We want a wind-up musical jewellery box for children of five and up. You wind it, open the lid, and a little princess stands up and turns to a waltz. Shut the lid and she disappears and the tune stops. It needs a mirror in the lid, somewhere to keep rings upright, and two drawers that come right out, with at least 20 mm of clear depth for bracelets. No batteries. It has to pass EN 71. We expect to sell 50,000 a year at around 25 euros, so it can't cost us more than 7 to make.

It lives on a bedroom shelf, so keep it within 185 wide, 160 deep and 160 high when shut, knobs and key included, and under 800 g. The princess should be at least 35 mm tall, or nobody will notice her. One wind should play for 90 seconds or more, and the tune should run at least 10 seconds before it repeats. A five-year-old has to manage the key, so no more than 0.1 N m. The lid must stay open by itself and survive a 10 N shove at its edge. Kids will also pick the shut box up by its lid, so the catch has to hold 10 N.

One fixed point: our repairers stock ordinary 18-note clockwork, and they must be able to swap it in. So the works sit on the inside of the back and take the usual M3.5 x 0.6 key from behind. They're held by three M3 screws. Measured from the key's axis and seen from behind, the screws are 18 up and 10 right, 10 down and 17 left, and 35 up and 16 left.

# The design

**Fitting a standing princess under a low lid**

The height limit decides the layout. Two drawers with 20 mm of clear depth need bays of at least 24 mm; I give them 28 mm. With 3 mm decks, the compartment floor comes out 65 mm up. The works hang on the back above it. Their base plate is 51.8 mm tall, and with room above for the princess's drive the body becomes 123 mm high. Hung lower, behind the drawers, they would take at least 24 mm off the length of both.

If the princess simply stood under the lid, a 35 mm figure on that body, plus 3 mm of lid and 2 mm of mirror, would make 163 mm before any clearance. Bays cut to 24 mm would save 8 mm, but the lid would still be 40 mm deep and no figure over 40 mm would fit. So I let her fold. I put her on a close-wound spring stem, which the closing lid bends forward into the compartment. The lid can then be 20 mm high and the shut box 143 mm.

The stem is 0.65 mm stainless wire, 3.95 mm outside, wound with 3.5 N of initial tension. Its coils stay closed up to about 3.5 N x 1.65 mm = 5.8 N mm. She weighs about 5 g, so even with the box on its side she loads the stem with only 0.05 N x 45 mm = 2 N mm. She stands straight and springs back. She is 42 mm tall, in three mouldings: a hollow ABS gown, and a body and hair in PVC.

**Ninety seconds from one wind**

The mainspring is a 0.25 x 4.5 mm strip with about 370 mm in its coils. It takes 2.35 turns from its resting preload until it is tight. Fully wound it gives E x I x curvature = 206,000 x 0.00586 x 0.052 = 63 N mm, at 1,340 MPa. If it drove the drum directly, the tune would last 2.35 x 14 = 33 s. A 40:10 bevel pair therefore gives four drum turns for each turn of the key, 9.4 in all, of which I expect about 8 before the spring is too weak.

A pin lifts a tooth about 0.5 mm. The stiffest tooth takes 0.6 N/mm, so it asks 0.3 N x 6.6 mm = 2 N mm. The run-down spring still offers 14.5 / 4 = 3.6 N mm, less friction.

Winding must not turn the drum, so a six-tooth ratchet on the arbor slips under four pawls moulded into the drive gear. The ratchet is sintered and pressed on a knurl.

The tempo comes from a rubber rotor whose two wings fly out and rub in a cup. The gears between drum and rotor give 60/8 x 40/8 x 28/2 = 525. At 14 to 18 s a drum turn the rotor runs at 1,750 to 2,250 rpm. The last step is a wheel driving a worm, so the worm has two starts and a lead angle of 22 degrees. A shallow one would lock.

**Stopping the tune with the stem**

A plunger in the rim would need its own hole, rod and guide. The stem already moves when the lid shuts, so I let it push a small lever inside the eyelet it passes through. The lever could block the drum, but there it would have to hold 63 / 4 / 6.5 = 2.4 N. At the rotor the torque is 63 / 4 / 525 = 0.03 N mm, or 4 mN at the stop lugs. The lever's tail clears the lugs by 0.5 mm and drops 1.4 mm into their path.

**Box, lid and catch**

At this price solid wood is out. The case is MDF, sawn, routed and painted. Its boards hold about 330 cm³ at 3 mm, or 250 g. At 4 mm they would weigh 330 g and take the box to about 760 g, with little to spare, so 3 mm it is. Decks sit in 1 mm grooves, which leave 2 mm of side. Drawer and lid walls are 4 mm with mitred corners and a rebate for the panel.

A ribbon could hold the lid open, but it would be two more fixings and would hang across the jewellery. Instead the hinges stop themselves. Each leaf has two dogs curled from the same strip, which butt on those of the other leaf at 97 degrees. The lid's weight then lies about 20 mm behind the pin and keeps it there. A 10 N shove acts 117 mm from the pin and is shared by four pairs of dogs at a 1.5 mm radius: 195 N on 1.2 mm², or 163 MPa. Bending where the knuckles leave the plate is worse: 585 N mm a hinge on 11 mm of 1 mm strip, or about 320 MPa. Mild steel begins to yield there at its surface, so the leaves are of HC420LA strip, which holds to 400 MPa.

The catch is a brass hasp whose two slit jaws, 4.45 mm apart, snap over a 4.6 mm ball. A pull on the lid draws the end of the hole in behind the ball, so it wedges instead of letting go.

The mirror is bought acrylic, 114 x 66 x 2 mm, as glass could break and cut a child if the box is dropped. Acrylic scratches sooner, and the princess's hair brushes it as the lid shuts. A scalloped card liner covers its edges by 5 mm or more. Four felt-covered foam rolls grip the rings. They are 20.4 mm thick at 20.1 mm pitch, so they press on each other. A folded card ledge hides the works. Their tallest point is 24.2 mm off the back, and the ledge is 27 mm deep.

**Making 50,000 a year for seven euros**

The drum needs 36 pins. Set singly, that is 1.8 million pins a year, so I cast drum and pins together in zinc. The pins are cones, which lets four slides free them. The works' base is a zinc casting too, with draft on every post and its holes drilled and tapped afterwards.

Gears and spring housing are injection moulded, in different plastics where they mesh. Hinges, hasp, plates and lever come off progressive dies, so each has one thickness and its holes stay clear of the bends. Linings are die-cut card, folded. The arbor and spindle are cold-headed and the worm is turned. The comb is spring steel: 18 teeth sawn out of a 1.5 mm heel and each ground to its note, from 740 to 2,640 Hz. Screws, rivets, washers and plain pins are standard.

**Putting it together**

The works come first. The drive gear and arbor drop into the base and the train into its open slots, and the housing closes over them with the mainspring already hooked in. Then come the comb, lever and stem. Knobs are screwed on before the drawers are glued up, as their screws go in from inside. The case is glued, then the hinges and lid are riveted on. The works go in from above and are screwed through the back, and the key follows. Ledge, liner, divider and rolls are glued in, then the princess goes on her stem and the drawers slide in.

**Check against the brief**

- Size: met, 165 x 141 x 143 mm over key and knobs, within 185 x 160 x 160.
- Mass: met, about 680 g of the 800 allowed: 475 g of MDF and 205 g of everything else.
- Princess: met, 42 mm against 35.
- Shutting the lid: it folds her out of sight. The stem must move about 0.8 mm at the eyelet to trip the lever, and has 2.3 mm of room there. Whether that stops the tune every time is to be tested.
- Drawers: met, 24 mm deep inside against 20, and they pull right out.
- Playing time: about 8 turns x 14 s = 112 s, with 14 s or more before the tune repeats. Both rest on the grease and the rotor's rubber, so to be tested.
- Key torque: 63 N mm from the spring, an estimated 80 with the pawls' drag. To be tested.
- Lid: it stays open at 97 degrees. The 10 N shove is to be tested, as the rivets sit in MDF. The roots of the hinge knuckles see 320 of the 400 MPa that their strip holds, but it is less ductile than mild steel, and its curls have to be tried for cracks.
- Carrying by the lid: the strip below the hasp's hole sees at most 10 N x 8 mm / 4 = 20 N mm, or about 120 MPa. The clinched prongs in the boards are to be tested.
- Swapping the works: missed. The screw pattern and key thread fit, but the ledge is glued in, the princess is glued to her stem and the stem to its spindle, so a repairer has to cut all three free. The stock works must also have a turning spindle and a stop lever where mine are. The ledge must be screwed in, free of the glued linings, and the princess held on her stem, and the stem on its spindle, by fixings that only a tool undoes. Still to be worked out are a frame for the ledge, as its 1.5 mm card holds no screw and is stiff only where it is glued, and a fixing for the stem, as the spindle's cup has a wall of just 0.7 mm. I also need a sample of the repairers' works, to suit the eyelet and stem to its spindle and lever. The model below still has the glued ledge, princess and stem, and these must be put right before release.
- EN 71: to be tested. The mirror is my first question to the laboratory, as acrylic too can crack if the box is dropped.
- Cost: not costed, so the 7 euros are not shown. Parts, tools and assembly must be priced before release. Painted MDF, card linings, the cast drum and the self-stopping hinges serve it.

Some weak spots remain. The drawers have 0.5 mm of play a side on bare boards but less once painted. The key feels very light as winding begins. Nothing limits winding except the tight spring. Its hook and the plastic post that holds it must be tried against a child's hardest turn, and if they fail the key needs a slipping clutch. Turning the key backward can unscrew it. The key also turns while the tune plays, so the box must stand clear of the wall.

design.py (build123d, millimetres) builds the pieces and their assembly, and ends with product, the parts list, where each made piece names the folder of its shop programs. Its other words: bodies: what moves as one, the first standing still; joins: how the copies of a body hold; joints: a tree, each at 0 in the pose drawn; holds_by: the pair that keeps a setting, or hand, or load; stops: copies that meet at the end of a range; couples: gears, screws, belts and cables; followers: pushed along until they touch; plucks: bent aside at the tip; springs: their two ends; order: each copy with the way it comes from, and how far; show: about six seconds of the product at work; teeth: the notes of a comb; comes_out: pulls right out; pushed: stays until it is moved on; limbs: a latch, tab or flap that bends as part of its piece; yearly: how many are made in a year; spec: the ratings, loads, sizes and flows of such a product. Part 1 of 2:

FILE: design.py
"""Child's wind-up musical jewellery box: mirrored lid, turning princess, two drawers, 18-note movement."""
from math import acos, cos, degrees, hypot, pi, radians, sin, sqrt, tan

from build123d import *


# Case. Boards are joined by rebates and mitres, as the shop folds no V-grooves
WIDTH, DEPTH, HEIGHT = 165, 115, 123
BOARD, GROOVE, GROOVE_W = 3, 1, 3.3  # the grooves take a thick sheet and its glue
OPENING = 28
DECKS = [k * (BOARD + OPENING) for k in range(3)]  # undersides of bottom, shelf and compartment floor
INSIDE, REAR, FLOOR = WIDTH - 2 * BOARD, DEPTH / 2 - BOARD, DECKS[2] + BOARD
SPAN = INSIDE + 2 * GROOVE
RAIL, LIP = 4, 2  # walls of drawers and lid, and what their rebate leaves
DRAWER_W, DRAWER_D, DRAWER_H = INSIDE - 1, DEPTH - BOARD, 27
DRAWN = (37, 20)
PAD = (12, RAIL, 1.5)  # foam on each drawer's back rubs the deck above, for a pull of about 2 N
LID_H, LID_OPEN = 20, 97
SHELF, FLOOR_BOARD = (SPAN, DEPTH - BOARD), (SPAN, 2 * REAR)
DRAWER_BOTTOM, LID_TOP = (DRAWER_W - 2 * LIP, DRAWER_D - 2 * LIP), (WIDTH - 2 * LIP, DEPTH - 2 * LIP)

# Linings
CARD, COVER, LEDGE = 1, 1.5, 27
COVER_SEAT = 1.5  # the ledge lies in a rebate of the back
TRAY_FRONT, TRAY_BACK = -REAR + 0.6, REAR - LEDGE  # the front leaves room for the clinched prongs
DIVIDER_X, DIVIDER_TOP = -42.5, 108
ROLLS, ROLL_TOP, FELT = 4, 104, 0.5
ROLL_ROOM = TRAY_BACK - TRAY_FRONT - CARD
ROLL_D, ROLL_L = 20.4, DIVIDER_X - BOARD / 2 + INSIDE / 2 - CARD
MIRROR = (114, 66, 2)
LINER_W, LINER_D, LINER_SLOPE, LINER_FLAP = 137, 87, 58, 15.6
SCALLOPS, SCALLOP_PITCH, SCALLOP_R = (10, 6), 12, 6.5

# Fittings
HINGE_X, HINGE_L, LEAF, LEAF_W, HINGE_PIN = 53, 25, 1, 14, 1.9
KNUCKLE_R, CURL, SETBACK = 1, 290, 2.5
HINGE_Y, HINGE_Z = DEPTH / 2 + LEAF + KNUCKLE_R, HEIGHT + 1
RIVET_D, RIVET_X, RIVET_Y = 2.5, 7.5, 7  # closed on washers
WASHER_D, WASHER_BORE, WASHER_T = 6, 2.7, 0.5
KNUCKLES, DOG_W, DOG_ARC = [(-HINGE_L / 2, -6.4), (0.05, 5)], 1.3, (LID_OPEN / 2, 175)  # a dog stands out of each knuckle's side, between these angles of its curl
SHEET, EAR_X, EAR_Y, PLATE_H, PRONG_W, CLINCH = 0.5, 13.8, 1.9, 8, 2.6, 1
STUD_DROP, HASP_RISE, HASP_AXIS = 7, 9, 5.5  # plates from the rim; hasp pin from its plate's middle
HASP_PIN, HASP_PIN_L, HASP_CURL, HASP_EYE, HASP_FLIP = 1.2, 14, 0.59, 0.65, 158
HASP_KNUCKLE, HASP_PLAY = 8, 0.5  # the hasp finds the ball within this play, along its pin and along its hole
STUD_BALL, STUD_Z = 4.6, 2.4
HASP_REACH = hypot(STUD_DROP + HASP_RISE - HASP_AXIS, STUD_Z - HASP_EYE)
JAW_GAP, JAW_W, JAW_Y, SLIT = STUD_BALL - 0.15, 1.3, (-3, -12), 0.5  # two slit jaws snap over the ball with about 3 N
EYELET, EYELET_BORE, EYELET_D, EYELET_TAIL = 0.4, 8.5, 16.5, -3.2
KNOB_L, KNOB_NECK = 8.5, (1.4, 6)
KNOB_THREAD, KNOB_BORE, KNOB_TAP = 3, 6.3, 5.3

# Princess, from the middle of her hem
HEM, WAIST, BUST, SOCKET, PEG_R, PEG_L = 138.5, 23.5, 29, (15, 23), 1.15, 4
FOLDS, FOLD_DEPTH = 12, 0.03  # as a share of the radius; deeper folds would lock the split mould
UNDERSKIRT = [(0, 16.8), (7, 13.6)]  # height, radius
OVERSKIRT = [(7, 14.5), (9.5, 14.1), (13, 12.4), (17.5, 9.3), (21, 6), (WAIST, 3.3)]
BOW = [(0, -0.4), (0.3, -1.2), (0.9, -1.1), (0.5, -0.2), (1, -0.1), (1, 0.6), (0.6, 0.7), (0, 0.4)]  # its right half
BOWS, BOW_RELIEF = [(-9, 11.5, 1.8), (0, WAIST + 0.3, 1.6)], 0.5  # x, height, half width
HEAD, HEAD_TILT, HEAD_BACK, HAIR_Y = (-1.8, 35.6), -14, 2, 2.8
STEM_WIRE, STEM_R, STEM_TENSION = 0.65, 1.65, 3.5  # wound tight, with this initial tension in N: it stands rigid until the lid pushes it
STEM_PITCH, STEM_SEAT = STEM_WIRE + 0.01, STEM_R + STEM_WIRE / 2 + 0.05  # the coils press on each other, but are drawn a hair apart

# Movement, from its arbor on the mounting face: x up the drum, z off the back wall
ARBOR_Z, AXIS, BASE, DRAFT = 78.5, 11.5, 2, 1
PLAY, SLOT_PLAY, CAST_PLAY = 0.06, 0.1, 0.15  # in reamed bearings, in the gears' slots, and in moulded holes
FLOAT = 0.2  # at each end of a shaft, of which the posts' draft takes 0.05
MOUNTS = [(18, 10), (-10, -17), (35, -16)]  # M3, the pattern of 18-note movements
PILLARS = [(9.5, 11.3), (-9, -11.7), (-6.5, -26)]
ROOF, WALL = 20.6, 1.2
ARBOR_D, ARBOR_THREAD, ARBOR_PITCH, ARBOR_TIP, ARBOR_SHOULDER = 5, 3.5, 0.6, -5.5, -1  # M3.5 takes the standard key
HUB_Z, PAWL_Z, PAWL_H, PAWL_T, PAWL_LEAN, PAWLS = 3.5, 6.2, 2, 0.8, 10, 4
RATCHET_TEETH, RATCHET_ROOT, RATCHET_TIP, RIM_R = 6, 4.1, 4.55, 7.8
STRIP, STRIP_W, STRIP_Z, HOOK_R, HOOK_TAIL, HALF_COILS, SLOT_ANGLE = 0.25, 4.5, 15.8, 1.15, 6, 23, -60
PRELOAD, WIND = 0.012, 0.04  # the mainspring's curvature a mm: as it sits (14 N mm), and what a full wind of 2.3 turns adds (63 N mm, 1,340 MPa)
BEVEL_M, BEVEL_Z, BEVEL_PINION = 0.5, 40, 10
SPUR_M, DRUM_Z, IDLER_Z, PINION_Z, SHIFT, SPUR_SHIFT = 0.3, 60, 40, 8, 0.4, 0.5
WORM_M, WHEEL_Z, STARTS, WORM_PITCH_R = 0.4, 28, 2, 1
WORM_D, WORM_CORE, WORM_GAP, WORM_LEAD = 2.6, 1.2, 0.6, STARTS * pi * WORM_M
WORM_FOOT, WORM_BOSS, WORM_THREAD, WORM_TOP, WORM_POINT = 4.3, 7.5, (9, 14), ROOF + WALL + 1, 0.2
ROTOR_Z, ROTOR_COLLAR, ROTOR_SEAT, SEAT_TOP = 17.8, 0.6, 1.6, ROOF - 0.5
IDLER_Y = -SPUR_M * (DRUM_Z + PINION_Z) / 2
WHEEL_Y = IDLER_Y - SPUR_M * (IDLER_Z + PINION_Z) / 2
WORM = (4, WHEEL_Y - WORM_M * WHEEL_Z / 2 - WORM_PITCH_R)
CUP_R, ARM_T, WING_GAP, LUG_H = 4.9, 0.8, 0.3, 1.7
IDLER_X, GEAR_X, DRUM_X, POST_X = (12.3, 13.3), 13.8, (15, 32.7), (33.4, 35)
JOURNAL_D, IDLER_D, PIVOT_D, SPINDLE_D = 6.4, 2, 1.5, 5.5
BEARING_L, JOURNAL_L = 1.5, 1.1  # the drum's post is short, as the idler's teeth pass over it
BEARINGS = [(11.2, 0, JOURNAL_D, JOURNAL_L), (7.9, IDLER_Y, IDLER_D, BEARING_L), (11.1, IDLER_Y, IDLER_D, BEARING_L),
            (-2.9, WHEEL_Y, PIVOT_D, BEARING_L), (14.7, WHEEL_Y, PIVOT_D, BEARING_L)]
FORK = (16.4, IDLER_Y, PIVOT_D, BEARING_L)  # beyond the idler's pinion, so that the teeth can't push it out of mesh
DRUM_D, DRUM_BORE, PIN_H, PLUCK = 13, 10.6, 0.45, 0.15
HUB_L, THRUST_RING, SPINDLE_THREAD, SPINDLE_SHOULDER = 6, 0.3, 3, DRUM_X[1] - 1
STEM_X, SPINDLE_TIP = 32.5, 35.4
COMB, COMB_WEB, COMB_Z, COMB_BACK, COMB_EAR = 1.5, 0.6, 13.2, -34, (5, 8.5)  # the web is what the teeth are tuned from; the ear holds the comb while it is slit
TOOTH_X, TOOTH_W, TOOTH_PITCH, TOOTH_L, TOOTH_STEP = 16.4, 0.5, 0.9, 17, 0.5
COMB_SCREWS = [(19.5, -28.2), (28, -23.4)]
NOTES = [784 * 2 ** (n / 12) for n in (-1, -1, 0, 0, 2, 4, 7, 7, 9, 9, 16, 16, 17, 17, 19, 19, 21, 21)]  # Hz; repeated notes have two teeth
WALTZ = [(2, 5, 6), (7, None, 14), (15, None, 10), (11, None, 3), (2, 5, 6), (7, None, 14), (15, None, 12), (13, None, 1),
         (0, 4, 8), (9, None, 16), (17, None, 12), (13, None, 1), (0, 4, 8), (9, None, 16), (17, None, 10), (11, None, 3)]  # the tooth on each beat
TIP_Y = -sqrt((DRUM_D / 2 + PIN_H - PLUCK) ** 2 - (COMB_Z - AXIS) ** 2)
TEETH = [(TOOTH_X + k * TOOTH_PITCH, TIP_Y - TOOTH_L + k * TOOTH_STEP) for k in range(len(NOTES))]  # their roots, on one slanted line
TUNED = [hz * (TIP_Y - root) ** 2 / 828000 for hz, (_, root) in zip(NOTES, TEETH)]  # each steel tooth is ground until it sounds its note: its thickness then
LEVER_X, LEVER_AXIS, LEVER_Z, LEVER_Y, LEVER_PIN, LEVER_SWING, LUG_W = 35, 17.5, 20.8, (-25, -8.5), 2, 4.5, 2.6
FINGER_X, FINGER_W, FINGER_GAP, TAIL_X, TAIL_W = 41.5, 3.5, 0.25, WORM[0] + 6.9, 3
RETURN_WIRE, RETURN_R, RETURN_TURNS, RETURN_PITCH, RETURN_LEGS, RETURN_ANGLE = 0.3, 1.45, 10, 1, (4.5, 6.8), 50

UP = (Align.CENTER, Align.CENTER, Align.MIN)
DOWN = (Align.CENTER, Align.CENTER, Align.MAX)
ROOTED = (Align.CENTER, Align.MIN)


def polar(r, angle):
    return r * cos(radians(angle)), r * sin(radians(angle))


def level(z):
    return Plane.XY.offset(z)


def turned(*points):
    """A solid of revolution about z from its (radius, z) outline."""
    with BuildPart() as part:
        with BuildSketch(Plane.XZ):
            Polygon(*points, align=None)
        revolve(axis=Axis.Z)
    return part.part


# ---- Boards

def make_board(length, width):
    with BuildPart() as part:
        Box(length, width, BOARD, align=UP)
    return part.part


def make_side(front):
    """Lies with its inner face up; front is the sign of x at its front edge."""
    with BuildPart() as part:
        with BuildSketch():
            Rectangle(DEPTH, HEIGHT, align=ROOTED)
        extrude(amount=BOARD)
        with BuildSketch(level(BOARD)):
            with Locations(*[(0, z) for z in DECKS]):
                Rectangle(DEPTH, GROOVE_W, align=ROOTED)
            with Locations((-front * (DEPTH - BOARD) / 2, 0)):
                Rectangle(BOARD, HEIGHT, align=ROOTED)
            with Locations((front * (DEPTH - BOARD) / 2, FLOOR)):
                Rectangle(BOARD, HEIGHT - FLOOR, align=ROOTED)
        extrude(amount=-GROOVE, mode=Mode.SUBTRACT)
    return part.part


RIVETS_X = [side * HINGE_X + x for side in (-1, 1) for x in (-RIVET_X, RIVET_X)]
BACK_HOLES = {7.5: [(0, ARBOR_Z)], 3.4: [(-y, ARBOR_Z + x) for x, y in MOUNTS], RIVET_D: [(x, HINGE_Z - RIVET_Y) for x in RIVETS_X]}
PRONG_SLOT = (PRONG_W + 0.6, 1)
PRONGS = [(x, y) for x in (-EAR_X, EAR_X) for y in (-EAR_Y - SHEET - 0.05, EAR_Y + SHEET + 0.05)]  # clinched inside
STUD_RELIEF = 4


def make_back():
    with BuildPart() as part:
        with BuildSketch():
            Rectangle(SPAN, HEIGHT, align=ROOTED)
        extrude(amount=BOARD)
        for d, places in BACK_HOLES.items():
            with Locations(*places):
                Hole(d / 2)
        with Locations((0, HEIGHT, BOARD)):
            Box(SPAN, 2 * COVER, COVER_SEAT, align=DOWN, mode=Mode.SUBTRACT)
    return part.part


def make_front():
    """Its origin lies behind the stud."""
    with BuildPart() as part:
        with BuildSketch():
            with Locations((0, STUD_DROP)):
                Rectangle(SPAN, HEIGHT - DECKS[2], align=(Align.CENTER, Align.MAX))
            with Locations(*PRONGS):
                SlotOverall(*PRONG_SLOT, mode=Mode.SUBTRACT)
        extrude(amount=BOARD)
        Hole(STUD_RELIEF / 2)
    return part.part


def rail_section(height):
    return [(0, 0), (LIP, 0), (LIP, BOARD), (RAIL, BOARD), (RAIL, height), (0, height)]


def make_rail(length, height, holes=(), slots=()):
    """A mitred wall of a drawer or the lid, its outer face at y = 0, rebated for the panel."""
    with BuildPart() as part:
        with BuildSketch(Plane.YZ):
            Polygon(*rail_section(height), align=None)
        extrude(amount=length / 2, both=True)
        with BuildSketch():
            Trapezoid(length, RAIL, 45, align=ROOTED)
        extrude(amount=height, mode=Mode.INTERSECT)
        if holes or slots:
            with BuildSketch(Plane.XZ):
                for x, z, d in holes:
                    with Locations((x, z)):
                        Circle(d / 2)
                for place in slots:
                    with Locations(place):
                        SlotOverall(*PRONG_SLOT)
            extrude(amount=-RAIL, mode=Mode.SUBTRACT)
    return part.part


KNOB_HOLE = [(0, DRAWER_H / 2, 3.2)]
LID_HOLES = [(x, HEIGHT + LID_H - HINGE_Z - RIVET_Y, RIVET_D) for x in RIVETS_X]
LID_SLOTS = [(x, LID_H - HASP_RISE + y) for x, y in PRONGS]


# ---- Sheet: a base sketch and flanges (place, width, angle, inside radius, leg); a flange leaves its place along y, or with no place goes on from the one before

def edge(x, y, heading):
    return Pos(x, y) * Rot(0, 0, heading - 90)


def leg(width, length):
    with BuildSketch() as sketch:
        Rectangle(width, length, align=ROOTED)
    return sketch.sketch


def past_bend(t, angle, radius):
    centre = t + radius if angle > 0 else -radius
    return Pos(0, 0, centre) * Rot(angle, 0, 0) * Pos(0, 0, -centre)


def folded(t, base, flanges):
    with BuildPart() as part:
        extrude(base, amount=t, dir=(0, 0, 1))
        for place, width, angle, radius, tab in flanges:
            place = tip if place is None else place
            with BuildSketch(Plane(place * Rot(90, 0, 0)), mode=Mode.PRIVATE) as root:
                Rectangle(width, t, align=ROOTED)
            line = Axis((0, 0, t + radius), (1, 0, 0)) if angle > 0 else Axis((0, 0, -radius), (-1, 0, 0))
            revolve(root.sketch, line.located(place), abs(angle))
            if tab:
                beyond = place * past_bend(t, angle, radius)
                extrude(beyond * tab, amount=t, dir=Plane(beyond).z_dir)
                tip = beyond * Pos(0, tab.bounding_box().max.Y)
    return part.part


def lid_liner_sheet():
    with BuildSketch() as panel:
        Rectangle(LINER_W, LINER_D)
        Rectangle(*[(n - 1) * SCALLOP_PITCH for n in SCALLOPS], mode=Mode.SUBTRACT)
        with Locations(*[p for p in GridLocations(SCALLOP_PITCH, SCALLOP_PITCH, *SCALLOPS).local_locations
                         if abs(p.position.X) > (SCALLOPS[0] - 2) * SCALLOP_PITCH / 2 or abs(p.position.Y) > (SCALLOPS[1] - 2) * SCALLOP_PITCH / 2]):
            Circle(SCALLOP_R)
    flanges, spread = [], LINER_FLAP * cos(radians(LINER_SLOPE)) + 0.6
    for heading, width, out in ((0, LINER_D, LINER_W), (90, LINER_W, LINER_D), (180, LINER_D, LINER_W), (270, LINER_W, LINER_D)):
        with BuildSketch() as flap:
            Polygon((-width / 2, 0), (width / 2, 0), (width / 2 + spread, LINER_FLAP), (-width / 2 - spread, LINER_FLAP), align=None)
        flanges.append((edge(*polar(out / 2, heading), heading), width, LINER_SLOPE, CARD, flap.sketch))
    return CARD, panel.sketch, flanges


def tray_liner_sheet():
    """Floor, sides and front of the compartment; its origin lies at the foot of the ledge."""
    width, depth, wall = INSIDE - 4 * CARD, TRAY_BACK - TRAY_FRONT - 2 * CARD, HEIGHT - FLOOR - 3 * CARD
    with BuildSketch() as floor:
        Rectangle(width, depth, align=(Align.CENTER, Align.MAX))
    return CARD, floor.sketch, [(edge(width / 2, -depth / 2, 0), depth, 90, CARD, leg(depth, wall)),
                                (edge(-width / 2, -depth / 2, 180), depth, 90, CARD, leg(depth, wall)),
                                (edge(0, -depth, 270), width, 90, CARD, leg(width, wall))]


def cover_sheet():
    """The ledge over the movement; its origin lies under the eyelet."""
    depth, drop = LEDGE - 2 * COVER, HEIGHT - FLOOR - 2 * COVER
    with BuildSketch() as top:
        with Locations((0, AXIS + COVER_SEAT)):
            Rectangle(INSIDE, depth + COVER_SEAT, align=(Align.CENTER, Align.MAX))
        Circle(EYELET_BORE / 2 + EYELET + 0.05, mode=Mode.SUBTRACT)
    return COVER, top.sketch, [(edge(0, AXIS - depth, 270), INSIDE, -90, COVER, leg(INSIDE, drop))]


def riser_sheet():
    """Carries the ring rolls"""
    width, drop = ROLL_L - 6 * CARD, ROLL_TOP - ROLL_D - FLOOR - 3 * CARD
    with BuildSketch() as top:
        Rectangle(width, ROLL_ROOM - 2 * CARD)
    return CARD, top.sketch, [(edge(*polar(width / 2, a), a), ROLL_ROOM - 2 * CARD, -90, CARD, leg(ROLL_ROOM - 2 * CARD, drop)) for a in (0, 180)]


def divider_sheet():
    """Card folded over at its round top."""
    height, t = DIVIDER_TOP - FLOOR - CARD - BOARD / 2, BOARD / 4
    with BuildSketch() as wall:
        Rectangle(ROLL_ROOM, height, align=ROOTED)
        chamfer(wall.vertices().group_by(Axis.Y)[-1], 1.5 * CARD)
    return t, Pos(0, height) * Rot(0, 0, 180) * wall.sketch, [(edge(0, height, 90), ROLL_ROOM, 180, t, wall.sketch)]


def roll_cover_sheet():
    return FELT, leg(ROLL_L, FELT).moved(Pos(0, -FELT)), [(edge(0, 0, 90), ROLL_L, 350, ROLL_D / 2 - FELT, None)]


def hinge_leaf_sheet():
    with BuildSketch() as plate:
        with Locations((0, -SETBACK)):
            Rectangle(HINGE_L, LEAF_W - SETBACK, align=(Align.CENTER, Align.MAX))
        fillet(plate.vertices().group_by(Axis.Y)[0], 3)
        for left, right in KNUCKLES:
            with Locations((left, -SETBACK)):
                Rectangle(right - left, SETBACK, align=Align.MIN)
        with Locations((-RIVET_X, -RIVET_Y), (RIVET_X, -RIVET_Y)):
            Circle(RIVET_D / 2 + 0.05, mode=Mode.SUBTRACT)
    return LEAF, plate.sketch, [(edge((left + right + DOG_W) / 2, 0, 90), right + DOG_W - left, CURL, KNUCKLE_R, None) for left, right in KNUCKLES]


DOG_NOTCHES = [(right, *arc) for _, right in KNUCKLES for arc in ((0, DOG_ARC[0]), (DOG_ARC[1], CURL))]


def make_hinge_leaf():
    """A flat stop hinge: its dogs butt on those of the other leaf, inside the barrel, when the lid is open."""
    pin = Axis((0, 0, LEAF + KNUCKLE_R), (1, 0, 0))
    with BuildPart() as part:
        add(folded(*hinge_leaf_sheet()))
        for x, start, end in DOG_NOTCHES:
            with BuildSketch(Plane.XZ, mode=Mode.PRIVATE) as notch:
                with Locations((x, -LEAF / 2)):
                    Rectangle(2 * DOG_W, 2 * LEAF, align=Align.MIN)
            revolve(notch.sketch.rotate(pin, start), pin, end - start, mode=Mode.SUBTRACT)
    return part.part


def plate_sheet(board, hasp, clinched=True):
    """The clasp's plate on the lid (with a knuckle) or on the front (with a hole for the stud)."""
    shank, knee = board - 2 * SHEET, pi / 2 * 1.4 * SHEET
    with BuildSketch() as plate:
        SlotOverall(2 * EAR_X + 5.8, 5.8)
        Polygon((-8.2, -PLATE_H / 2), (8.2, -PLATE_H / 2), (11, -1), (11, 1), (8.2, PLATE_H / 2), (-8.2, PLATE_H / 2), (-11, 1), (-11, -1), align=None)
        for x, y in PRONGS:
            with Locations((x, EAR_Y + 1 if y > 0 else -EAR_Y - 1)):
                Rectangle(PRONG_W + 2 * SHEET + 0.2, 2, mode=Mode.SUBTRACT)
        if hasp:
            with Locations((0, -HASP_AXIS)):
                Rectangle(HASP_KNUCKLE, HASP_AXIS, align=ROOTED)
        else:
            Circle(1.05, mode=Mode.SUBTRACT)
    lean = radians(180 - HASP_FLIP)
    with BuildSketch() as rest:  # the lifted hasp lies on this lip
        Rectangle(11, HASP_EYE - SHEET + (HASP_AXIS + PLATE_H / 2 + SHEET) * tan(lean) - (HASP_CURL + SHEET) / cos(lean), align=ROOTED)
        fillet(rest.vertices().group_by(Axis.Y)[-1], 1.5)
    flanges = [(edge(0, -HASP_AXIS, 270), HASP_KNUCKLE, CURL, HASP_EYE, None), (edge(0, PLATE_H / 2, 90), 11, 90, SHEET, rest.sketch)] if hasp else []
    for x, y in PRONGS:
        place = edge(x, EAR_Y, 90) if y > 0 else edge(x, -EAR_Y, 270)
        flanges.append((place, PRONG_W, -90, SHEET, leg(PRONG_W, shank if clinched else shank + knee + CLINCH)))
        if clinched:
            flanges.append((None, PRONG_W, -90, SHEET, leg(PRONG_W, CLINCH)))
    return SHEET, plate.sketch, flanges


DIMPLES, DIMPLE_D, DIMPLE_H = [(-EAR_X, 0), (EAR_X, 0)], 1.4, 0.25


def make_plate(board, hasp, clinched=True):
    with BuildPart() as part:
        add(folded(*plate_sheet(board, hasp, clinched)))
        with Locations(*DIMPLES):
            Cylinder(DIMPLE_D / 2, SHEET + DIMPLE_H, align=UP)
            Cylinder(DIMPLE_D / 2, DIMPLE_H, align=UP, mode=Mode.SUBTRACT)
    return part.part

def hasp_sheet():
    """The sides of its hole are jaws that spring over the ball; a pull on the lid wedges the hole's end under the ball."""
    (root, tip), inner, outer = JAW_Y, HASP_KNUCKLE / 2 + HASP_PLAY, HASP_PIN_L / 2
    with BuildSketch() as tongue:
        with Locations((0, -8.8)):
            Ellipse(9.7, 6)
        Polygon((-outer, 0), (-outer, -2), (-5.8, -3), (-5.8, -6), (5.8, -6), (5.8, -3), (outer, -2), (outer, 0), align=None)
        Rectangle(2 * inner, 2.8, mode=Mode.SUBTRACT)
        with Locations((0, -HASP_REACH)):
            SlotOverall(JAW_GAP + 2 * HASP_PLAY, JAW_GAP, rotation=90, mode=Mode.SUBTRACT)
        with Locations(*[(side * x, (root + tip - SLIT) / 2) for side in (-1, 1) for x in ((JAW_GAP - SLIT) / 2, (JAW_GAP + SLIT) / 2 + JAW_W)]):
            SlotOverall(root - tip + SLIT, SLIT, rotation=90, mode=Mode.SUBTRACT)
        with Locations((0, tip - SLIT / 2)):
            Rectangle(JAW_GAP + 2 * JAW_W + SLIT, SLIT, mode=Mode.SUBTRACT)
    return SHEET, tongue.sketch, [(edge(side * (inner + outer) / 2, 0, 90), outer - inner, -CURL, HASP_CURL, None) for side in (-1, 1)]


# ---- Other linings and fittings

def make_rod(d, length):
    with BuildPart() as part:
        Cylinder(d / 2, length, align=UP)
    return part.part


def make_slab(length, width, thickness):
    with BuildPart() as part:
        Box(length, width, thickness, align=UP)
    return part.part


HINGE_PIN_OUTLINE = [(0, 0), (KNUCKLE_R + 0.04, 0), (KNUCKLE_R + 0.04, 4), (HINGE_PIN / 2, 4.3), (HINGE_PIN / 2, HINGE_L), (0, HINGE_L)]  # the knurled end grips one knuckle


def make_hinge_pin():
    return turned(*HINGE_PIN_OUTLINE)


def make_stud(staked=True):
    with BuildPart() as part:
        add(turned((0, 0), (3.8, 0), (3.8, 0.8), (3.4, 1.2), (0, 1.2)))
        with Locations((0, 0, STUD_Z)):
            Sphere(STUD_BALL / 2)
        Cylinder(1, SHEET if staked else SHEET + 1.35, align=DOWN)
        if staked:
            with Locations((0, 0, -SHEET)):
                Cylinder(1.5, 0.6, align=DOWN)
    return part.part


def eyelet_crown(lift):
    """The domed flange, from its rim in to the barrel; lift 0 is the underside, EYELET the top."""
    bore = EYELET_BORE / 2 + EYELET - lift
    return (EYELET_D / 2, lift), (6.2, 0.9 + lift), (bore + 0.9 + lift, 0.9 + lift), (bore + 0.29 * (0.9 + lift), 0.71 * (0.9 + lift)), (bore, 0)


def make_eyelet(flared=True):
    bore, foot = EYELET_BORE / 2, -COVER
    with BuildPart() as part:
        with BuildSketch(Plane.XZ):
            with BuildLine():
                for lift in (0, EYELET):
                    rim, top, shoulder, turn, throat = eyelet_crown(lift)
                    TangentArc(top, rim, tangent=(1, 0))
                    Line(top, shoulder)
                    ThreePointArc(shoulder, turn, throat)
                Line((EYELET_D / 2, 0), (EYELET_D / 2, EYELET))
                end = [(bore, foot - EYELET), (bore + 1.5, foot - EYELET), (bore + 1.5, foot), (bore + EYELET, foot)] if flared else [(bore, EYELET_TAIL), (bore + EYELET, EYELET_TAIL)]
                Polyline((bore, 0), *end, (bore + EYELET, 0))
            make_face()
        revolve(axis=Axis.Z)
    return part.part


def make_knob(machined=True):
    with BuildPart() as part:
        with BuildSketch(Plane.XZ):
            with BuildLine():
                Polyline((0, KNOB_BORE), (1, KNOB_BORE), (1.15, 0), (5, 0), (5, 0.8), (4, KNOB_NECK[0]))
                ThreePointArc((4, KNOB_NECK[0]), (3, 3), (4.2, 4.6))
                Line((4.2, 4.6), (5.4, 5))
                ThreePointArc((5.4, 5), (6.3, KNOB_NECK[1]), (5.6, 7.1))
                Line((5.6, 7.1), (3.8, 7.7))
                ThreePointArc((3.8, 7.7), (3.2, 8), (2.6, 7.8))
                Line((2.6, 7.8), (1.3, 7.8))
                TangentArc((0, KNOB_L), (1.3, 7.8), tangent=(1, 0))
                Line((0, KNOB_L), (0, KNOB_BORE))
            make_face()
        revolve(axis=Axis.Z)
        with Locations((0, 0, 7.1)), PolarLocations(4.6, 16, 11):  # a ring of beads
            Sphere(0.8, rotation=(90, 0, 0))
        if machined:
            Cylinder(KNOB_THREAD / 2, KNOB_BORE, align=UP, mode=Mode.SUBTRACT)
    return part.part


# ---- Princess. Hollow gown, body and hair are three mouldings, as one would be too thick

def spheroid(x, y, z, half_length, radius, tilt):
    with BuildPart() as part:
        with BuildSketch(Plane.XZ):
            Ellipse(radius, half_length)
            split(bisect_by=Plane.YZ)
        revolve(axis=Axis.Z)
    return Pos(x, y, z) * Rot(0, tilt, 0) * Rot(0, 0, 70) * part.part


GOWN_BORE = [(15.2, 0), (12.1, 7), (11.7, 10), (10.4, 13), (7.4, 17.5), (4.8, 20), (3.4, 20), (3.2, SOCKET[0]), (STEM_SEAT, SOCKET[0]), (STEM_SEAT, SOCKET[1])]


def make_gown():
    with BuildPart() as part:
        for rows in (UNDERSKIRT, OVERSKIRT):
            for z, r in rows:
                with BuildSketch(level(z)):
                    with BuildLine():
                        Spline(*[polar(r * (1 + FOLD_DEPTH * cos(k * pi / 2)), 90 + k * 90 / FOLDS) for k in range(4 * FOLDS)], periodic=True)
                    make_face()
            loft()
        for z, across, deep in ((WAIST, 3.1, 2.45), (BUST, 3, 2.3)):
            with BuildSketch(level(z)):
                Ellipse(across, deep)
        loft()
        with BuildPart():
            with BuildSketch(Plane.XZ):
                for x, z, size in BOWS:
                    with Locations((x, z)):
                        Polygon(*[(size * u, size * v) for u, v in BOW], *[(-size * u, size * v) for u, v in BOW[-2:0:-1]], align=None)
            extrude(amount=UNDERSKIRT[0][1])
            add(Pos(0, -BOW_RELIEF) * part.part, mode=Mode.INTERSECT)
        add(turned(*GOWN_BORE, (0, SOCKET[1]), (0, 0)), mode=Mode.SUBTRACT)
        with Locations((0, 0, BUST)):
            Cone(PEG_R - 0.05, PEG_R + 0.05, PEG_L + 0.7, align=DOWN, mode=Mode.SUBTRACT)
    return part.part


def make_body():
    # Face and fingers are plain forms
    with BuildPart() as part:
        for z, x, across, deep in ((BUST, -0.2, 2.9, 1.9), (30, -0.6, 3.1, 1.8), (31.2, -0.9, 1.6, 1.2)):
            with BuildSketch(level(z)):
                with Locations((x, 0)):
                    Ellipse(across, deep)
        loft()
        with Locations((-0.9, 0, 31.5)):
            Cylinder(1, 3)
        for shoulder, elbow, hand in (((-2.5, 29.9), (-7.4, 23), (-13.2, 16.8)), ((1.3, 29.8), (8, 26), (14.8, 25))):
            with BuildLine(Plane.XZ) as arm:
                ThreePointArc(shoulder, elbow, hand)
            with BuildSketch(Plane(arm.line @ 0, x_dir=(0, 1, 0), z_dir=arm.line % 0)):
                Circle(1)
            sweep(path=arm.line)
            with Locations(Plane(arm.line @ 1, x_dir=(0, 1, 0), z_dir=arm.line % 1)):
                Sphere(1.25)
        add(spheroid(HEAD[0], 0, HEAD[1], 4.4, 3.7, HEAD_TILT))
        with Locations((HEAD[0] + 0.2, -3.3, HEAD[1] - 0.7)):  # nose
            Cone(0.7, 0.25, 0.9, rotation=(90, 0, 0), align=UP)
        with Locations((0, 0, BUST)):
            Box(6.3, 6, PEG_L, align=DOWN, mode=Mode.SUBTRACT)
            Cone(PEG_R - 0.07, PEG_R, PEG_L, align=DOWN)
        with Locations((0, HEAD_BACK, 31.5)):
            Box(14, 4, 10, align=(Align.CENTER, Align.MIN, Align.MIN), mode=Mode.SUBTRACT)
    return part.part


LOCKS = [(-6, 33, 6, 2.3, 10), (-8.2, 29, 4.8, 1.9, 42), (-7.8, 26.8, 4, 1.6, 78), (-3.6, 30.2, 6, 2.5, 16), (-0.6, 30, 5.6, 2.6, 8), (1.8, 31.4, 4.6, 1.7, 4)]  # x, z, half length, radius, tilt


def make_hair():
    with BuildPart() as part:
        add(spheroid(HEAD[0] - 0.4, HAIR_Y, HEAD[1] + 0.7, 6.2, 5.2, HEAD_TILT))
        for x, z, half_length, radius, tilt in LOCKS:
            add(spheroid(x, HAIR_Y, z, half_length, radius, tilt))
        with Locations(Plane.XZ.offset(-HAIR_Y) * Pos(*HEAD)), PolarLocations(5.6, 4, 78, 72):  # tiara
            Cone(0.85, 0.5, 4.2, align=UP)
        with BuildSketch(Plane.XZ.offset(-HEAD_BACK)):
            with Locations(HEAD):
                Ellipse(3.45, 4.15, rotation=-HEAD_TILT)
        extrude(amount=6, taper=-10, mode=Mode.SUBTRACT)
        with BuildSketch(Plane.XZ.offset(-HEAD_BACK - 0.5)):
            with Locations((-0.6, 27.5)):
                RectangleRounded(8.4, 9.4, 2)
        extrude(amount=6, taper=-1, mode=Mode.SUBTRACT)
    return part.part


STEM_L = HEM + SOCKET[1] - ARBOR_Z - STEM_X
STEM_TURNS = round(STEM_L / STEM_PITCH) - 1


def make_stem_spring():
    with BuildPart() as part:
        with BuildLine() as coil:
            for k in range(STEM_TURNS):
                Helix(STEM_PITCH, STEM_PITCH, STEM_R, center=(0, 0, STEM_WIRE / 2 + k * STEM_PITCH))
        with BuildSketch(Plane(coil.line @ 0, z_dir=coil.line % 0)):
            Circle(STEM_WIRE / 2)
        sweep(path=coil.line, is_frenet=True)
    return part.part


# ---- Movement

def gear(module, teeth, shift, backlash=0.05, addendum=0.9, dedendum=1.2):
    """Involute teeth of 20 degrees, one of them on +x."""
    pitch, pressure = module * teeth / 2, radians(20)
    base, root, tip = pitch * cos(pressure), pitch + module * (shift - dedendum), pitch + module * (shift + addendum)

    def half(r):
        roll = acos(min(base / r, 1))
        return degrees((pi / 2 + 2 * shift * tan(pressure) - backlash / module) / teeth + tan(pressure) - pressure - tan(roll) + roll)

    with BuildSketch() as sketch:
        with BuildLine():
            for at in [k * 360 / teeth for k in range(teeth)]:
                for side in (-1, 1):
                    ThreePointArc(*[polar(r, at + side * half(r)) for r in (root, (root + tip) / 2, tip)])
                Line(polar(tip, at - half(tip)), polar(tip, at + half(tip)))
                Line(polar(root, at + half(root)), polar(root, at + 360 / teeth - half(root)))
        make_face()
    return sketch.sketch


def pinion():
    return gear(SPUR_M, PINION_Z, SPUR_SHIFT, 0.04, 0.8, 1.7).rotate(Axis.Z, 180 / PINION_Z)


def spur_wheel(teeth):
    """Long teeth, which stay in mesh wherever the shafts lie in their slots."""
    return gear(SPUR_M, teeth, -SPUR_SHIFT, 0.08, 1.2, 1.3)


def behind_roots(x, gap):
    return x, TEETH[0][1] + (x - TOOTH_X) * TOOTH_STEP / TOOTH_PITCH - gap


COMB_X = (TEETH[0][0] - TOOTH_PITCH + TOOTH_W / 2, TEETH[-1][0] + TOOTH_PITCH - TOOTH_W / 2)
HEEL_GAP = 0.3
SLITS = [behind_roots(TOOTH_X + (k - 0.5) * TOOTH_PITCH, 0) for k in range(len(TEETH) + 1)]
LUGS_Y = (LEVER_Y[0] - SHEET + 0.1 + LUG_W / 2, LEVER_Y[1] + SHEET - 0.1 - LUG_W / 2)
SEAT_X, REST_X = LEVER_X - RETURN_R + RETURN_WIRE / 2, 12.4  # the return spring's seat, and the post that ends the lever's swing
REST_Z = LEVER_AXIS + (LEVER_Z - LEVER_AXIS) / cos(radians(LEVER_SWING)) - (LEVER_X - REST_X) * tan(radians(LEVER_SWING))
BASE_THREADS = [(3, 6, MOUNTS), (2, ROOF, PILLARS), (2.5, COMB_Z, COMB_SCREWS)]  # thread, top of its boss, places
TAP_DEPTH, DRILL_DEPTH = 6, 7.5


def make_base(machined=True):
    blocks = [(x, y, length, d + 2.8, AXIS + d / 2) for x, y, d, length in (*BEARINGS, FORK)]  # x, y, length, width, top
    blocks += [(sum(POST_X) / 2, 0, POST_X[1] - POST_X[0], SPINDLE_D + 3.5, AXIS + SPINDLE_D / 2 + 1.7), (9.6, 0, 2.6, 4, PAWL_Z - WALL - 0.1)]
    blocks += [(LEVER_X, y, 4.2, LUG_W - 0.2, LEVER_AXIS + 2.2) for y in LUGS_Y] + [(SEAT_X + 1.2, LUGS_Y[0] + 2.5, 2.4, 3.6, LEVER_AXIS - 2.5)]
    blocks += [(REST_X + 1, LEVER_Y[0] + TAIL_W / 2, 2, TAIL_W, REST_Z)]
    with BuildPart() as part:
        with BuildSketch():
            with Locations((12.7, -9.4)):
                RectangleRounded(51.8, 47.4, 5)
        extrude(amount=BASE, taper=2)
        for x, y, length, width, top in blocks:
            with BuildSketch(level(top)):
                with Locations((x, y)):
                    Rectangle(length, width)
            extrude(amount=BASE - top, taper=-DRAFT)
        with BuildSketch(level(COMB_Z)):  # the anvil under the comb's heel
            Polygon(*[behind_roots(x, 0.6) for x in COMB_X[::-1]], *[behind_roots(x, 5.4) for x in COMB_X], align=None)
        extrude(amount=BASE - COMB_Z, taper=-DRAFT)
        bosses = [(p, d + 0.1 * (d == 2) - 0.2 * (d == 3), top) for d, top, places in BASE_THREADS for p in places]
        for place, r, top in [*bosses, ((0, 0), 4, HUB_Z - 0.1), (WORM, 1.7, WORM_BOSS)]:
            with Locations(level(BASE) * Pos(*place)):
                Cone(r + (top - BASE) * tan(radians(DRAFT)), r, top - BASE, align=UP)
        for x, y, d, _ in (*BEARINGS, FORK):
            with BuildSketch(Plane.YZ.offset(x)):
                with Locations((y, AXIS)):
                    r = (d + SLOT_PLAY) / 2
                    Circle(r)
                    Polygon((-r, 0), (r, 0), (1.1 * r, d), (-1.1 * r, d), align=None)
            extrude(amount=1, both=True, mode=Mode.SUBTRACT)
        if machined:
            Hole(ARBOR_D / 2)
            with Locations((*WORM, WORM_BOSS)):
                Hole(WORM_CORE / 2 + 0.05, WORM_BOSS - WORM_FOOT + FLOAT)
            with Locations(*MOUNTS):
                Hole(1.5)
            for d, top, places in BASE_THREADS[1:]:
                with Locations(*[(*p, top) for p in places]):
                    Hole(d / 2, DRILL_DEPTH)
            with Locations(Plane.YZ.offset(sum(POST_X) / 2) * Pos(0, AXIS)):
                Cylinder(SPINDLE_D / 2, 3, mode=Mode.SUBTRACT)
            with Locations(Plane.XZ.offset(-sum(LEVER_Y) / 2) * Pos(LEVER_X, LEVER_AXIS)):
                Cylinder(LEVER_PIN / 2 - 0.01, 20, mode=Mode.SUBTRACT)
    return part.part


COILS = []  # radii of the mainspring's half coils, such that winding strains them all alike
for _ in range(HALF_COILS):
    COILS.append(round(1 / (1 / sqrt((ARBOR_D + STRIP) ** 2 / 4 + STRIP * sum(COILS)) - WIND), 2))
# From the arbor outward: (straight, then a bend, its radius); the coils run clockwise
MAINSPRING = [(4, -120, HOOK_R), *[(0, -180, r) for r in COILS], (0, 180, HOOK_R), (HOOK_TAIL, 0, 0)]
MAINSPRING_START = Vector(*polar(COILS[0] - HOOK_R, -30)) + (-MAINSPRING[0][0], HOOK_R)


def mainspring_path():
    at, way = MAINSPRING_START, Vector(1, 0)
    with BuildLine() as path:
        for straight, angle, radius in MAINSPRING:
            if straight:
                at = Line(at, at + way * straight) @ 1
            if angle:
                arc = JernArc(at, way, radius, angle)
                at, way = arc @ 1, arc % 1
    return path.wire(), at


HOOK_Y = COILS[0] + 2 * (sum(COILS[2::2]) - sum(COILS[1::2]))  # where the last coil ends
BARREL_R, BARREL_Z = max(HOOK_Y, 2 * COILS[-1] - HOOK_Y) + STRIP / 2 + 0.02, AXIS + JOURNAL_D / 2 + 0.1


def make_housing():
    """Spring barrel, governor cup, the ribs that keep the gears in their slots, and the stop lever's rest."""
    with BuildPart() as part:
        with BuildSketch(level(ROOF)) as roof:
            Polygon((-12.6, 14.8), (-12.6, -30.4), (10.3, -30.4), (10.3, -19.2), (16, -19.2), (16, -15.6), (13, -15.6), (13, 14.8), align=None)
            fillet(roof.vertices().group_by(Axis.X)[0], 6)
            fillet(roof.vertices().filter_by_position(Axis.X, 10, 17), 1)
        extrude(amount=WALL)
        for place, r, bottom in (((0, 0), BARREL_R, BARREL_Z), (WORM, CUP_R, ROTOR_Z + ARM_T + 0.3)):
            slope = (ROOF - bottom) * tan(radians(DRAFT))
            add(Pos(*place) * turned((r, ROOF), (r + slope, bottom), (r + WALL - slope, bottom), (r + WALL, ROOF)))
        for place in PILLARS[:2]:  # sockets that find the pillars
            add(Pos(*place, ROOF) * turned((2.15, 0), (2.17, -0.7), (2.5, -1.5), (3.2, -1.5), (3.3, 0)))
        for x, y, d, length in BEARINGS:
            with BuildSketch(level(ROOF)):
                with Locations((x, y)):
                    Rectangle(length, 1.5)
            extrude(amount=AXIS + d / 2 + SLOT_PLAY / 2 - ROOF, taper=DRAFT)
        with BuildSketch(level(ROOF)):  # the mainspring leaves through a slit,
            with Locations((HOOK_R, BARREL_R + WALL / 2)):
                Rectangle(2 * HOOK_R, 3)
        extrude(amount=-7, taper=-DRAFT, mode=Mode.SUBTRACT)
        with BuildSketch(level(ROOF)):  # round a post, and a rib traps its tail, so that the hook can't open
            with Locations((0, HOOK_Y + HOOK_R)):
                Circle(HOOK_R - STRIP / 2 - 0.03)
            with Locations((-HOOK_TAIL, HOOK_Y + 2 * HOOK_R + STRIP / 2 + 0.03)):
                Rectangle(HOOK_TAIL - 2, WALL + 0.3, align=Align.MIN)
        extrude(amount=BARREL_Z + 0.5 - ROOF, taper=DRAFT / 2)
        with Locations((TAIL_X, LEVER_Y[0] + TAIL_W / 2, LEVER_Z + SHEET)):
            Box(5, TAIL_W, WALL, align=UP)
        with Locations(*PILLARS):
            Hole(1.1)
        with Locations(level(ROOF) * Rot(180, 0, 0)):
            CounterSinkHole((ARBOR_THREAD + CAST_PLAY) / 2, ARBOR_THREAD / 2 + 0.3, 2 * WALL, 90)
        with Locations((*WORM, ROOF)):  # a funnel leads the worm in; it thrusts on a pip under this cap, as on a shoulder it would lock itself
            bore, end = (WORM_CORE + SLOT_PLAY) / 2, WORM_TOP - ROOF
            Cone(2, 1.7, end + 1.4, align=UP)
            add(turned((0, 0), (bore + 0.7, 0), (bore, 0.9), (bore, end + 0.35), (0.45, end + 0.35), (0.12, end + 0.05), (0, end + 0.05)), mode=Mode.SUBTRACT)
    return part.part


RATCHET = [polar(r, k * 360 / RATCHET_TEETH + a) for k in range(RATCHET_TEETH)
           for r, a in ((RATCHET_ROOT, 0), (RATCHET_TIP, 0), (RATCHET_TIP, 4), (RATCHET_ROOT, 28), (RATCHET_ROOT, 44))]
RATCHET_Z, ARBOR_NECK, ARBOR_SLOT = (PAWL_Z + 0.1, PAWL_Z + 5.3), ROOF - 0.1, 0.9
KNURL_D, ARBOR_TOP, RATCHET_HUB = ARBOR_D + 0.08, ROOF + WALL, 7.6
COLLAR_R, COLLAR_Z = 3.3, RATCHET_Z[1] + 1  # the ratchet is pressed home against this collar


def arbor_outline(tip_d):
    tip, shank, knurl, neck, (low, high) = tip_d / 2, (ARBOR_D - PLAY) / 2, KNURL_D / 2, ARBOR_THREAD / 2, RATCHET_Z
    return [(0, ARBOR_TIP), (tip, ARBOR_TIP), (tip, ARBOR_SHOULDER), (shank, ARBOR_SHOULDER), (shank, low), (knurl, low), (knurl, high), (COLLAR_R, high),
            (COLLAR_R, COLLAR_Z), (shank, COLLAR_Z), (shank, ARBOR_NECK), (neck, ARBOR_NECK), (neck, ARBOR_TOP - 0.3), (neck - 0.3, ARBOR_TOP), (0, ARBOR_TOP)]


def make_arbor():
    with BuildPart() as part:
        add(turned(*arbor_outline(ARBOR_THREAD)))
        with Locations((0, 0, STRIP_Z)):
            Box(ARBOR_D + 1, ARBOR_SLOT, 8, align=UP, mode=Mode.SUBTRACT)
    return part.part


def make_ratchet():
    with BuildPart() as part:
        with BuildSketch(level(RATCHET_Z[0])):
            Polygon(*RATCHET, align=None)
        extrude(amount=PAWL_H)
        with Locations((0, 0, RATCHET_Z[0])):
            Cylinder(RATCHET_HUB / 2, RATCHET_Z[1] - RATCHET_Z[0], align=UP)
        Hole(ARBOR_D / 2)
    return part.part


def make_spring_plate():
    """Stands loose on the arbor's collar and keeps the mainspring's coils in their barrel."""
    bore, foot, top = (ARBOR_D - PLAY + CAST_PLAY) / 2, COLLAR_Z + 0.05, STRIP_Z - 0.2
    return turned((bore, foot), (bore + 1, foot), (bore + 1.1, top - 1), (BARREL_R - 0.3, top - 1), (BARREL_R - 0.3, top), (bore, top))


KEY_RELIEF = (3.6, 0.8)  # clears the end of the arbor's thread


def make_key(machined=True):
    """Its tapped stem starts at z = 0."""
    with BuildPart() as part:
        with BuildSketch(Plane.XZ):
            with Locations((-7.5, 14), (7.5, 14)):
                Circle(5.5)
            with Locations((0, 13)):
                Rectangle(15, 5)
        extrude(amount=1.2, both=True)
        add(turned((0, 0), (2.9, 0), (2.9, 9), (2, 12), (0, 12)))
        if machined:
            with Locations(Rot(180, 0, 0)):
                CounterBoreHole(ARBOR_THREAD / 2, KEY_RELIEF[0] / 2, KEY_RELIEF[1], DRILL_DEPTH)
    return part.part


PAWL_TIP = Vector(RATCHET_ROOT + 0.05, -0.03)
PAWL_WAY = Vector(*polar(1, PAWL_LEAN - 90))
PAWL_L = 5.2

def make_drive_gear():
    """Bevel wheel with four pawls round the ratchet."""
    outer, drop, narrow = BEVEL_M * BEVEL_Z / 2, BEVEL_M * BEVEL_PINION / 2, 0.8
    half = BEVEL_M * (pi / 4 - SHIFT * tan(radians(20))) - 0.03
    low, high = -BEVEL_M * (1.2 + SHIFT), BEVEL_M * (0.9 - SHIFT)
    flank = [(side * (half - z * tan(radians(20))), z - drop) for side, z in ((-1, low - 0.2), (1, low - 0.2), (1, high), (-1, high))]
    with BuildPart(mode=Mode.PRIVATE) as tooth:
        for size in (1, narrow):
            with BuildSketch(Plane.YZ.offset(outer * size)):
                Polygon(*[(y * size, AXIS + z * size) for y, z in flank], align=None)
        loft()
    with BuildPart() as part:
        add(turned((RIM_R, PAWL_Z - WALL), (outer + 0.1, PAWL_Z - WALL), (outer + 0.1, AXIS + low - drop), (RIM_R, AXIS + (low - drop) * RIM_R / outer)))
        with PolarLocations(0, BEVEL_Z):
            add(tooth.part)
        with Locations((0, 0, HUB_Z)):
            Cylinder(RATCHET_ROOT - 0.2, PAWL_Z - HUB_Z, align=UP)
        with BuildSketch(level(PAWL_Z)):
            with PolarLocations(5.5, PAWLS, 18):
                Rectangle(5.4, 1.3)
        extrude(amount=-WALL)
        with BuildSketch(level(PAWL_Z)):
            with PolarLocations(0, PAWLS):
                side, root = Vector(PAWL_T, 0), PAWL_TIP + PAWL_WAY * (PAWL_L + 1.3)
                Polygon(PAWL_TIP, root, root + side, PAWL_TIP + side, align=None)
        extrude(amount=PAWL_H)
        Hole(ARBOR_D / 2 + 0.05)
    return part.part


def make_mainspring():
    with BuildPart() as part:
        with BuildSketch():
            make_face(mainspring_path()[0].offset_2d(STRIP / 2).edges())
        extrude(amount=STRIP_W / 2, both=True)
    return part.part


SPIGOT_L, DRUM_KEY, COLLAR_X = 3, (1.6, 1.4), BEARINGS[0][0] + JOURNAL_L / 2 + 0.25


def make_drum_gear():
    """Bevel pinion, journal, large wheel and the keyed spigot for the drum, along z."""
    outer = BEVEL_M * BEVEL_Z / 2
    with BuildPart() as part:
        for size in (0.8, 1):
            with BuildSketch(level(outer * size)):
                add(gear(BEVEL_M * size, BEVEL_PINION, SHIFT, 0.06 * size))
        loft()
        with BuildSketch(level(outer)):
            add(gear(BEVEL_M, BEVEL_PINION, SHIFT, 0.06))
        extrude(amount=0.4)
        with Locations((0, 0, outer + 0.4)):
            Cylinder(JOURNAL_D / 2, GEAR_X - outer - 0.4, align=UP)
        with Locations((0, 0, COLLAR_X)):  # between its post and the drum it can't work out of the bore
            Cylinder(JOURNAL_D / 2 + 0.6, GEAR_X - COLLAR_X, align=UP)
        with BuildSketch(level(GEAR_X)):
            add(spur_wheel(DRUM_Z))
        extrude(amount=DRUM_X[0] - GEAR_X)
        with BuildSketch(level(DRUM_X[0])):
            Circle((DRUM_BORE + 0.09) / 2)
            Circle(DRUM_BORE / 2 - WALL, mode=Mode.SUBTRACT)
            with Locations((DRUM_BORE / 2, 0)):
                Rectangle(4, DRUM_KEY[1] + 0.15, mode=Mode.SUBTRACT)
        extrude(amount=SPIGOT_L - 0.2)
        with Locations((0, 0, outer + 0.6)):
            Cone(1.4, 1.7, DRUM_X[0] - outer - 0.6, align=UP, mode=Mode.SUBTRACT)
    return part.part


def make_drum(machined=True):
    """The pins are cones, so that four slides free them."""
    (bottom, top), bore, beats = DRUM_X, DRUM_BORE / 2, [tooth for bar in WALTZ for tooth in bar]
    with BuildPart() as part:
        add(turned((bore, bottom), (DRUM_D / 2, bottom), (DRUM_D / 2, top), (3.7, top), (3.6, top + THRUST_RING), (SPINDLE_D / 2, top + THRUST_RING),
                   (SPINDLE_D / 2, SPINDLE_SHOULDER), (0, SPINDLE_SHOULDER), (0, top - HUB_L), (2.6, top - HUB_L), (2.8, top - 2), (bore - 0.4, top - 2), (bore, bottom + SPIGOT_L)))
        with BuildSketch(level(bottom)):
            with Locations((bore, 0)):
                Rectangle(*DRUM_KEY)
        extrude(amount=top - bottom - WALL / 2, taper=-DRAFT)
        with Locations(*[Rot(0, 0, (k + 0.5) * 360 / len(beats)) * Pos(DRUM_D / 2 - 0.05, 0, TEETH[tooth][0]) * Rot(0, 90, 0) for k, tooth in enumerate(beats) if tooth is not None]):
            Cone(PIN_H + 0.16, 0.12, PIN_H + 0.05, align=UP)
        if machined:
            with Locations((0, 0, top)):
                Hole(SPINDLE_THREAD / 2)
    return part.part


SPINDLE_FOOT, SPINDLE_SLOT = SPINDLE_SHOULDER - 4.5, (0.8, 0.6)


def spindle_outline(foot_d):
    foot, journal = foot_d / 2, (SPINDLE_D - PLAY) / 2
    return [(0, SPINDLE_FOOT), (foot, SPINDLE_FOOT), (foot, SPINDLE_SHOULDER), (journal, SPINDLE_SHOULDER), (journal, SPINDLE_TIP), (STEM_SEAT, SPINDLE_TIP), (STEM_SEAT, STEM_X), (0, STEM_X)]


def make_spindle():
    """The drum's pivot: a slotted cup for the stem, screwed through the post until its shoulder seats in the drum."""
    with BuildPart() as part:
        add(turned(*spindle_outline(SPINDLE_THREAD)))
        with Locations((0, 0, SPINDLE_TIP)):
            Box(SPINDLE_D, *SPINDLE_SLOT, align=DOWN, mode=Mode.SUBTRACT)
    return part.part


def make_idler():
    low, high = BEARINGS[2][0] + BEARING_L / 2 + FLOAT, FORK[0] - BEARING_L / 2 - FLOAT
    foot, shaft, pivot = BEARINGS[1][0] - BEARING_L / 2, IDLER_D / 2, PIVOT_D / 2
    with BuildPart() as part:
        add(turned((0, foot), (shaft, foot), (shaft, low), (1.6, low), (1.6, IDLER_X[0]), (pivot, IDLER_X[0]), (pivot, high + 1.8), (0, high + 1.8)))
        with BuildSketch(level(IDLER_X[0])):
            add(spur_wheel(IDLER_Z))
        extrude(amount=IDLER_X[1] - IDLER_X[0])
        with BuildSketch(level(IDLER_X[1])):
            add(pinion())
        extrude(amount=high - IDLER_X[1])
    return part.part


WHEEL_W = 0.9


def make_worm_wheel():
    near, far = BEARINGS[3][0] + BEARING_L / 2 + FLOAT, BEARINGS[4][0] - BEARING_L / 2 - FLOAT
    with BuildPart() as part:
        add(turned((0, near - 1.7), (PIVOT_D / 2, near - 1.7), (PIVOT_D / 2, near), (1.4, near), (1.7, WORM[0]), (1.58, IDLER_X[0] - 0.4),
                   (PIVOT_D / 2, IDLER_X[0] - 0.4), (PIVOT_D / 2, far + 1.7), (0, far + 1.7)))
        with BuildSketch(level(WORM[0])):
            add(gear(WORM_M, WHEEL_Z, 0, 0.2, 0.75))
        extrude(amount=WHEEL_W / 2, both=True)
        with BuildSketch(level(IDLER_X[0] - 0.4)):
            add(pinion())
        extrude(amount=far - IDLER_X[0] + 0.4)
    return part.part


def make_worm():
    """Two starts, steep enough for the wheel to drive it."""
    core, tip, seat = WORM_CORE / 2, WORM_D / 2, ROTOR_SEAT / 2
    flare = (tip + 0.1 - core) * tan(radians(20))
    with BuildPart(mode=Mode.PRIVATE) as groove:
        with BuildLine() as turn:
            Helix(WORM_LEAD, WORM_LEAD, core)
        with BuildSketch(Plane.XZ):
            Polygon((core + 0.01, -WORM_GAP / 2), (tip + 0.1, -WORM_GAP / 2 - flare), (tip + 0.1, WORM_GAP / 2 + flare), (core + 0.01, WORM_GAP / 2), align=None)
        sweep(path=turn.line, is_frenet=True)
    with BuildPart() as part:
        add(turned((0, WORM_FOOT), (core, WORM_FOOT), (core, WORM_THREAD[0]), (tip, WORM_THREAD[0]), (tip, WORM_THREAD[1]), (core, WORM_THREAD[1]),
                   (core, ROTOR_Z - ROTOR_COLLAR), (tip, ROTOR_Z - ROTOR_COLLAR), (tip, ROTOR_Z), (seat, ROTOR_Z), (seat, SEAT_TOP), (core, SEAT_TOP),
                   (core, WORM_TOP - WORM_POINT), (core - WORM_POINT, WORM_TOP), (0, WORM_TOP)))
        for start in range(STARTS):
            for k in range(-2, 2):
                add(Pos(0, 0, AXIS + k * WORM_LEAD) * Rot(0, 0, 90 + start * 360 / STARTS) * groove.part, mode=Mode.SUBTRACT)
    return part.part


def make_rotor():
    """The stop arm with its two lugs, and two wings that fly out against the cup from about 1,700 rpm."""
    wing = CUP_R - WING_GAP
    with BuildPart() as part:
        with BuildSketch():
            Rectangle(15.6, 1.6)
            Circle(1.8)
        extrude(amount=ARM_T)
        with BuildSketch(level(ARM_T)):
            Circle(wing)
            Circle(wing - 0.8, mode=Mode.SUBTRACT)
            with PolarLocations(0, 2):
                Polygon((0, 0), polar(7, 140), (-7, 4), (-7, 0), align=None, mode=Mode.SUBTRACT)
            Rectangle(2 * wing - 0.6, 1.2)
            Circle(1.8)
        extrude(amount=ROOF - 0.3 - ROTOR_Z - ARM_T)
        with Locations((-7.2, 0, ARM_T), (7.2, 0, ARM_T)):
            Box(1.2, 1.6, LUG_H, align=UP)
        Hole((ROTOR_SEAT - 0.25) / 2)
    return part.part


def comb_sheet():
    with BuildSketch() as blank:
        with Locations((COMB_X[0], COMB_BACK)):
            Rectangle(COMB_X[1] - COMB_X[0], TIP_Y - COMB_BACK, align=Align.MIN)
            Rectangle(*COMB_EAR, align=(Align.MAX, Align.MIN))
        with Locations(*COMB_SCREWS):  # wide, so that the tips can be set to the pins
            Circle(1.6, mode=Mode.SUBTRACT)
    return COMB, blank.sketch, []
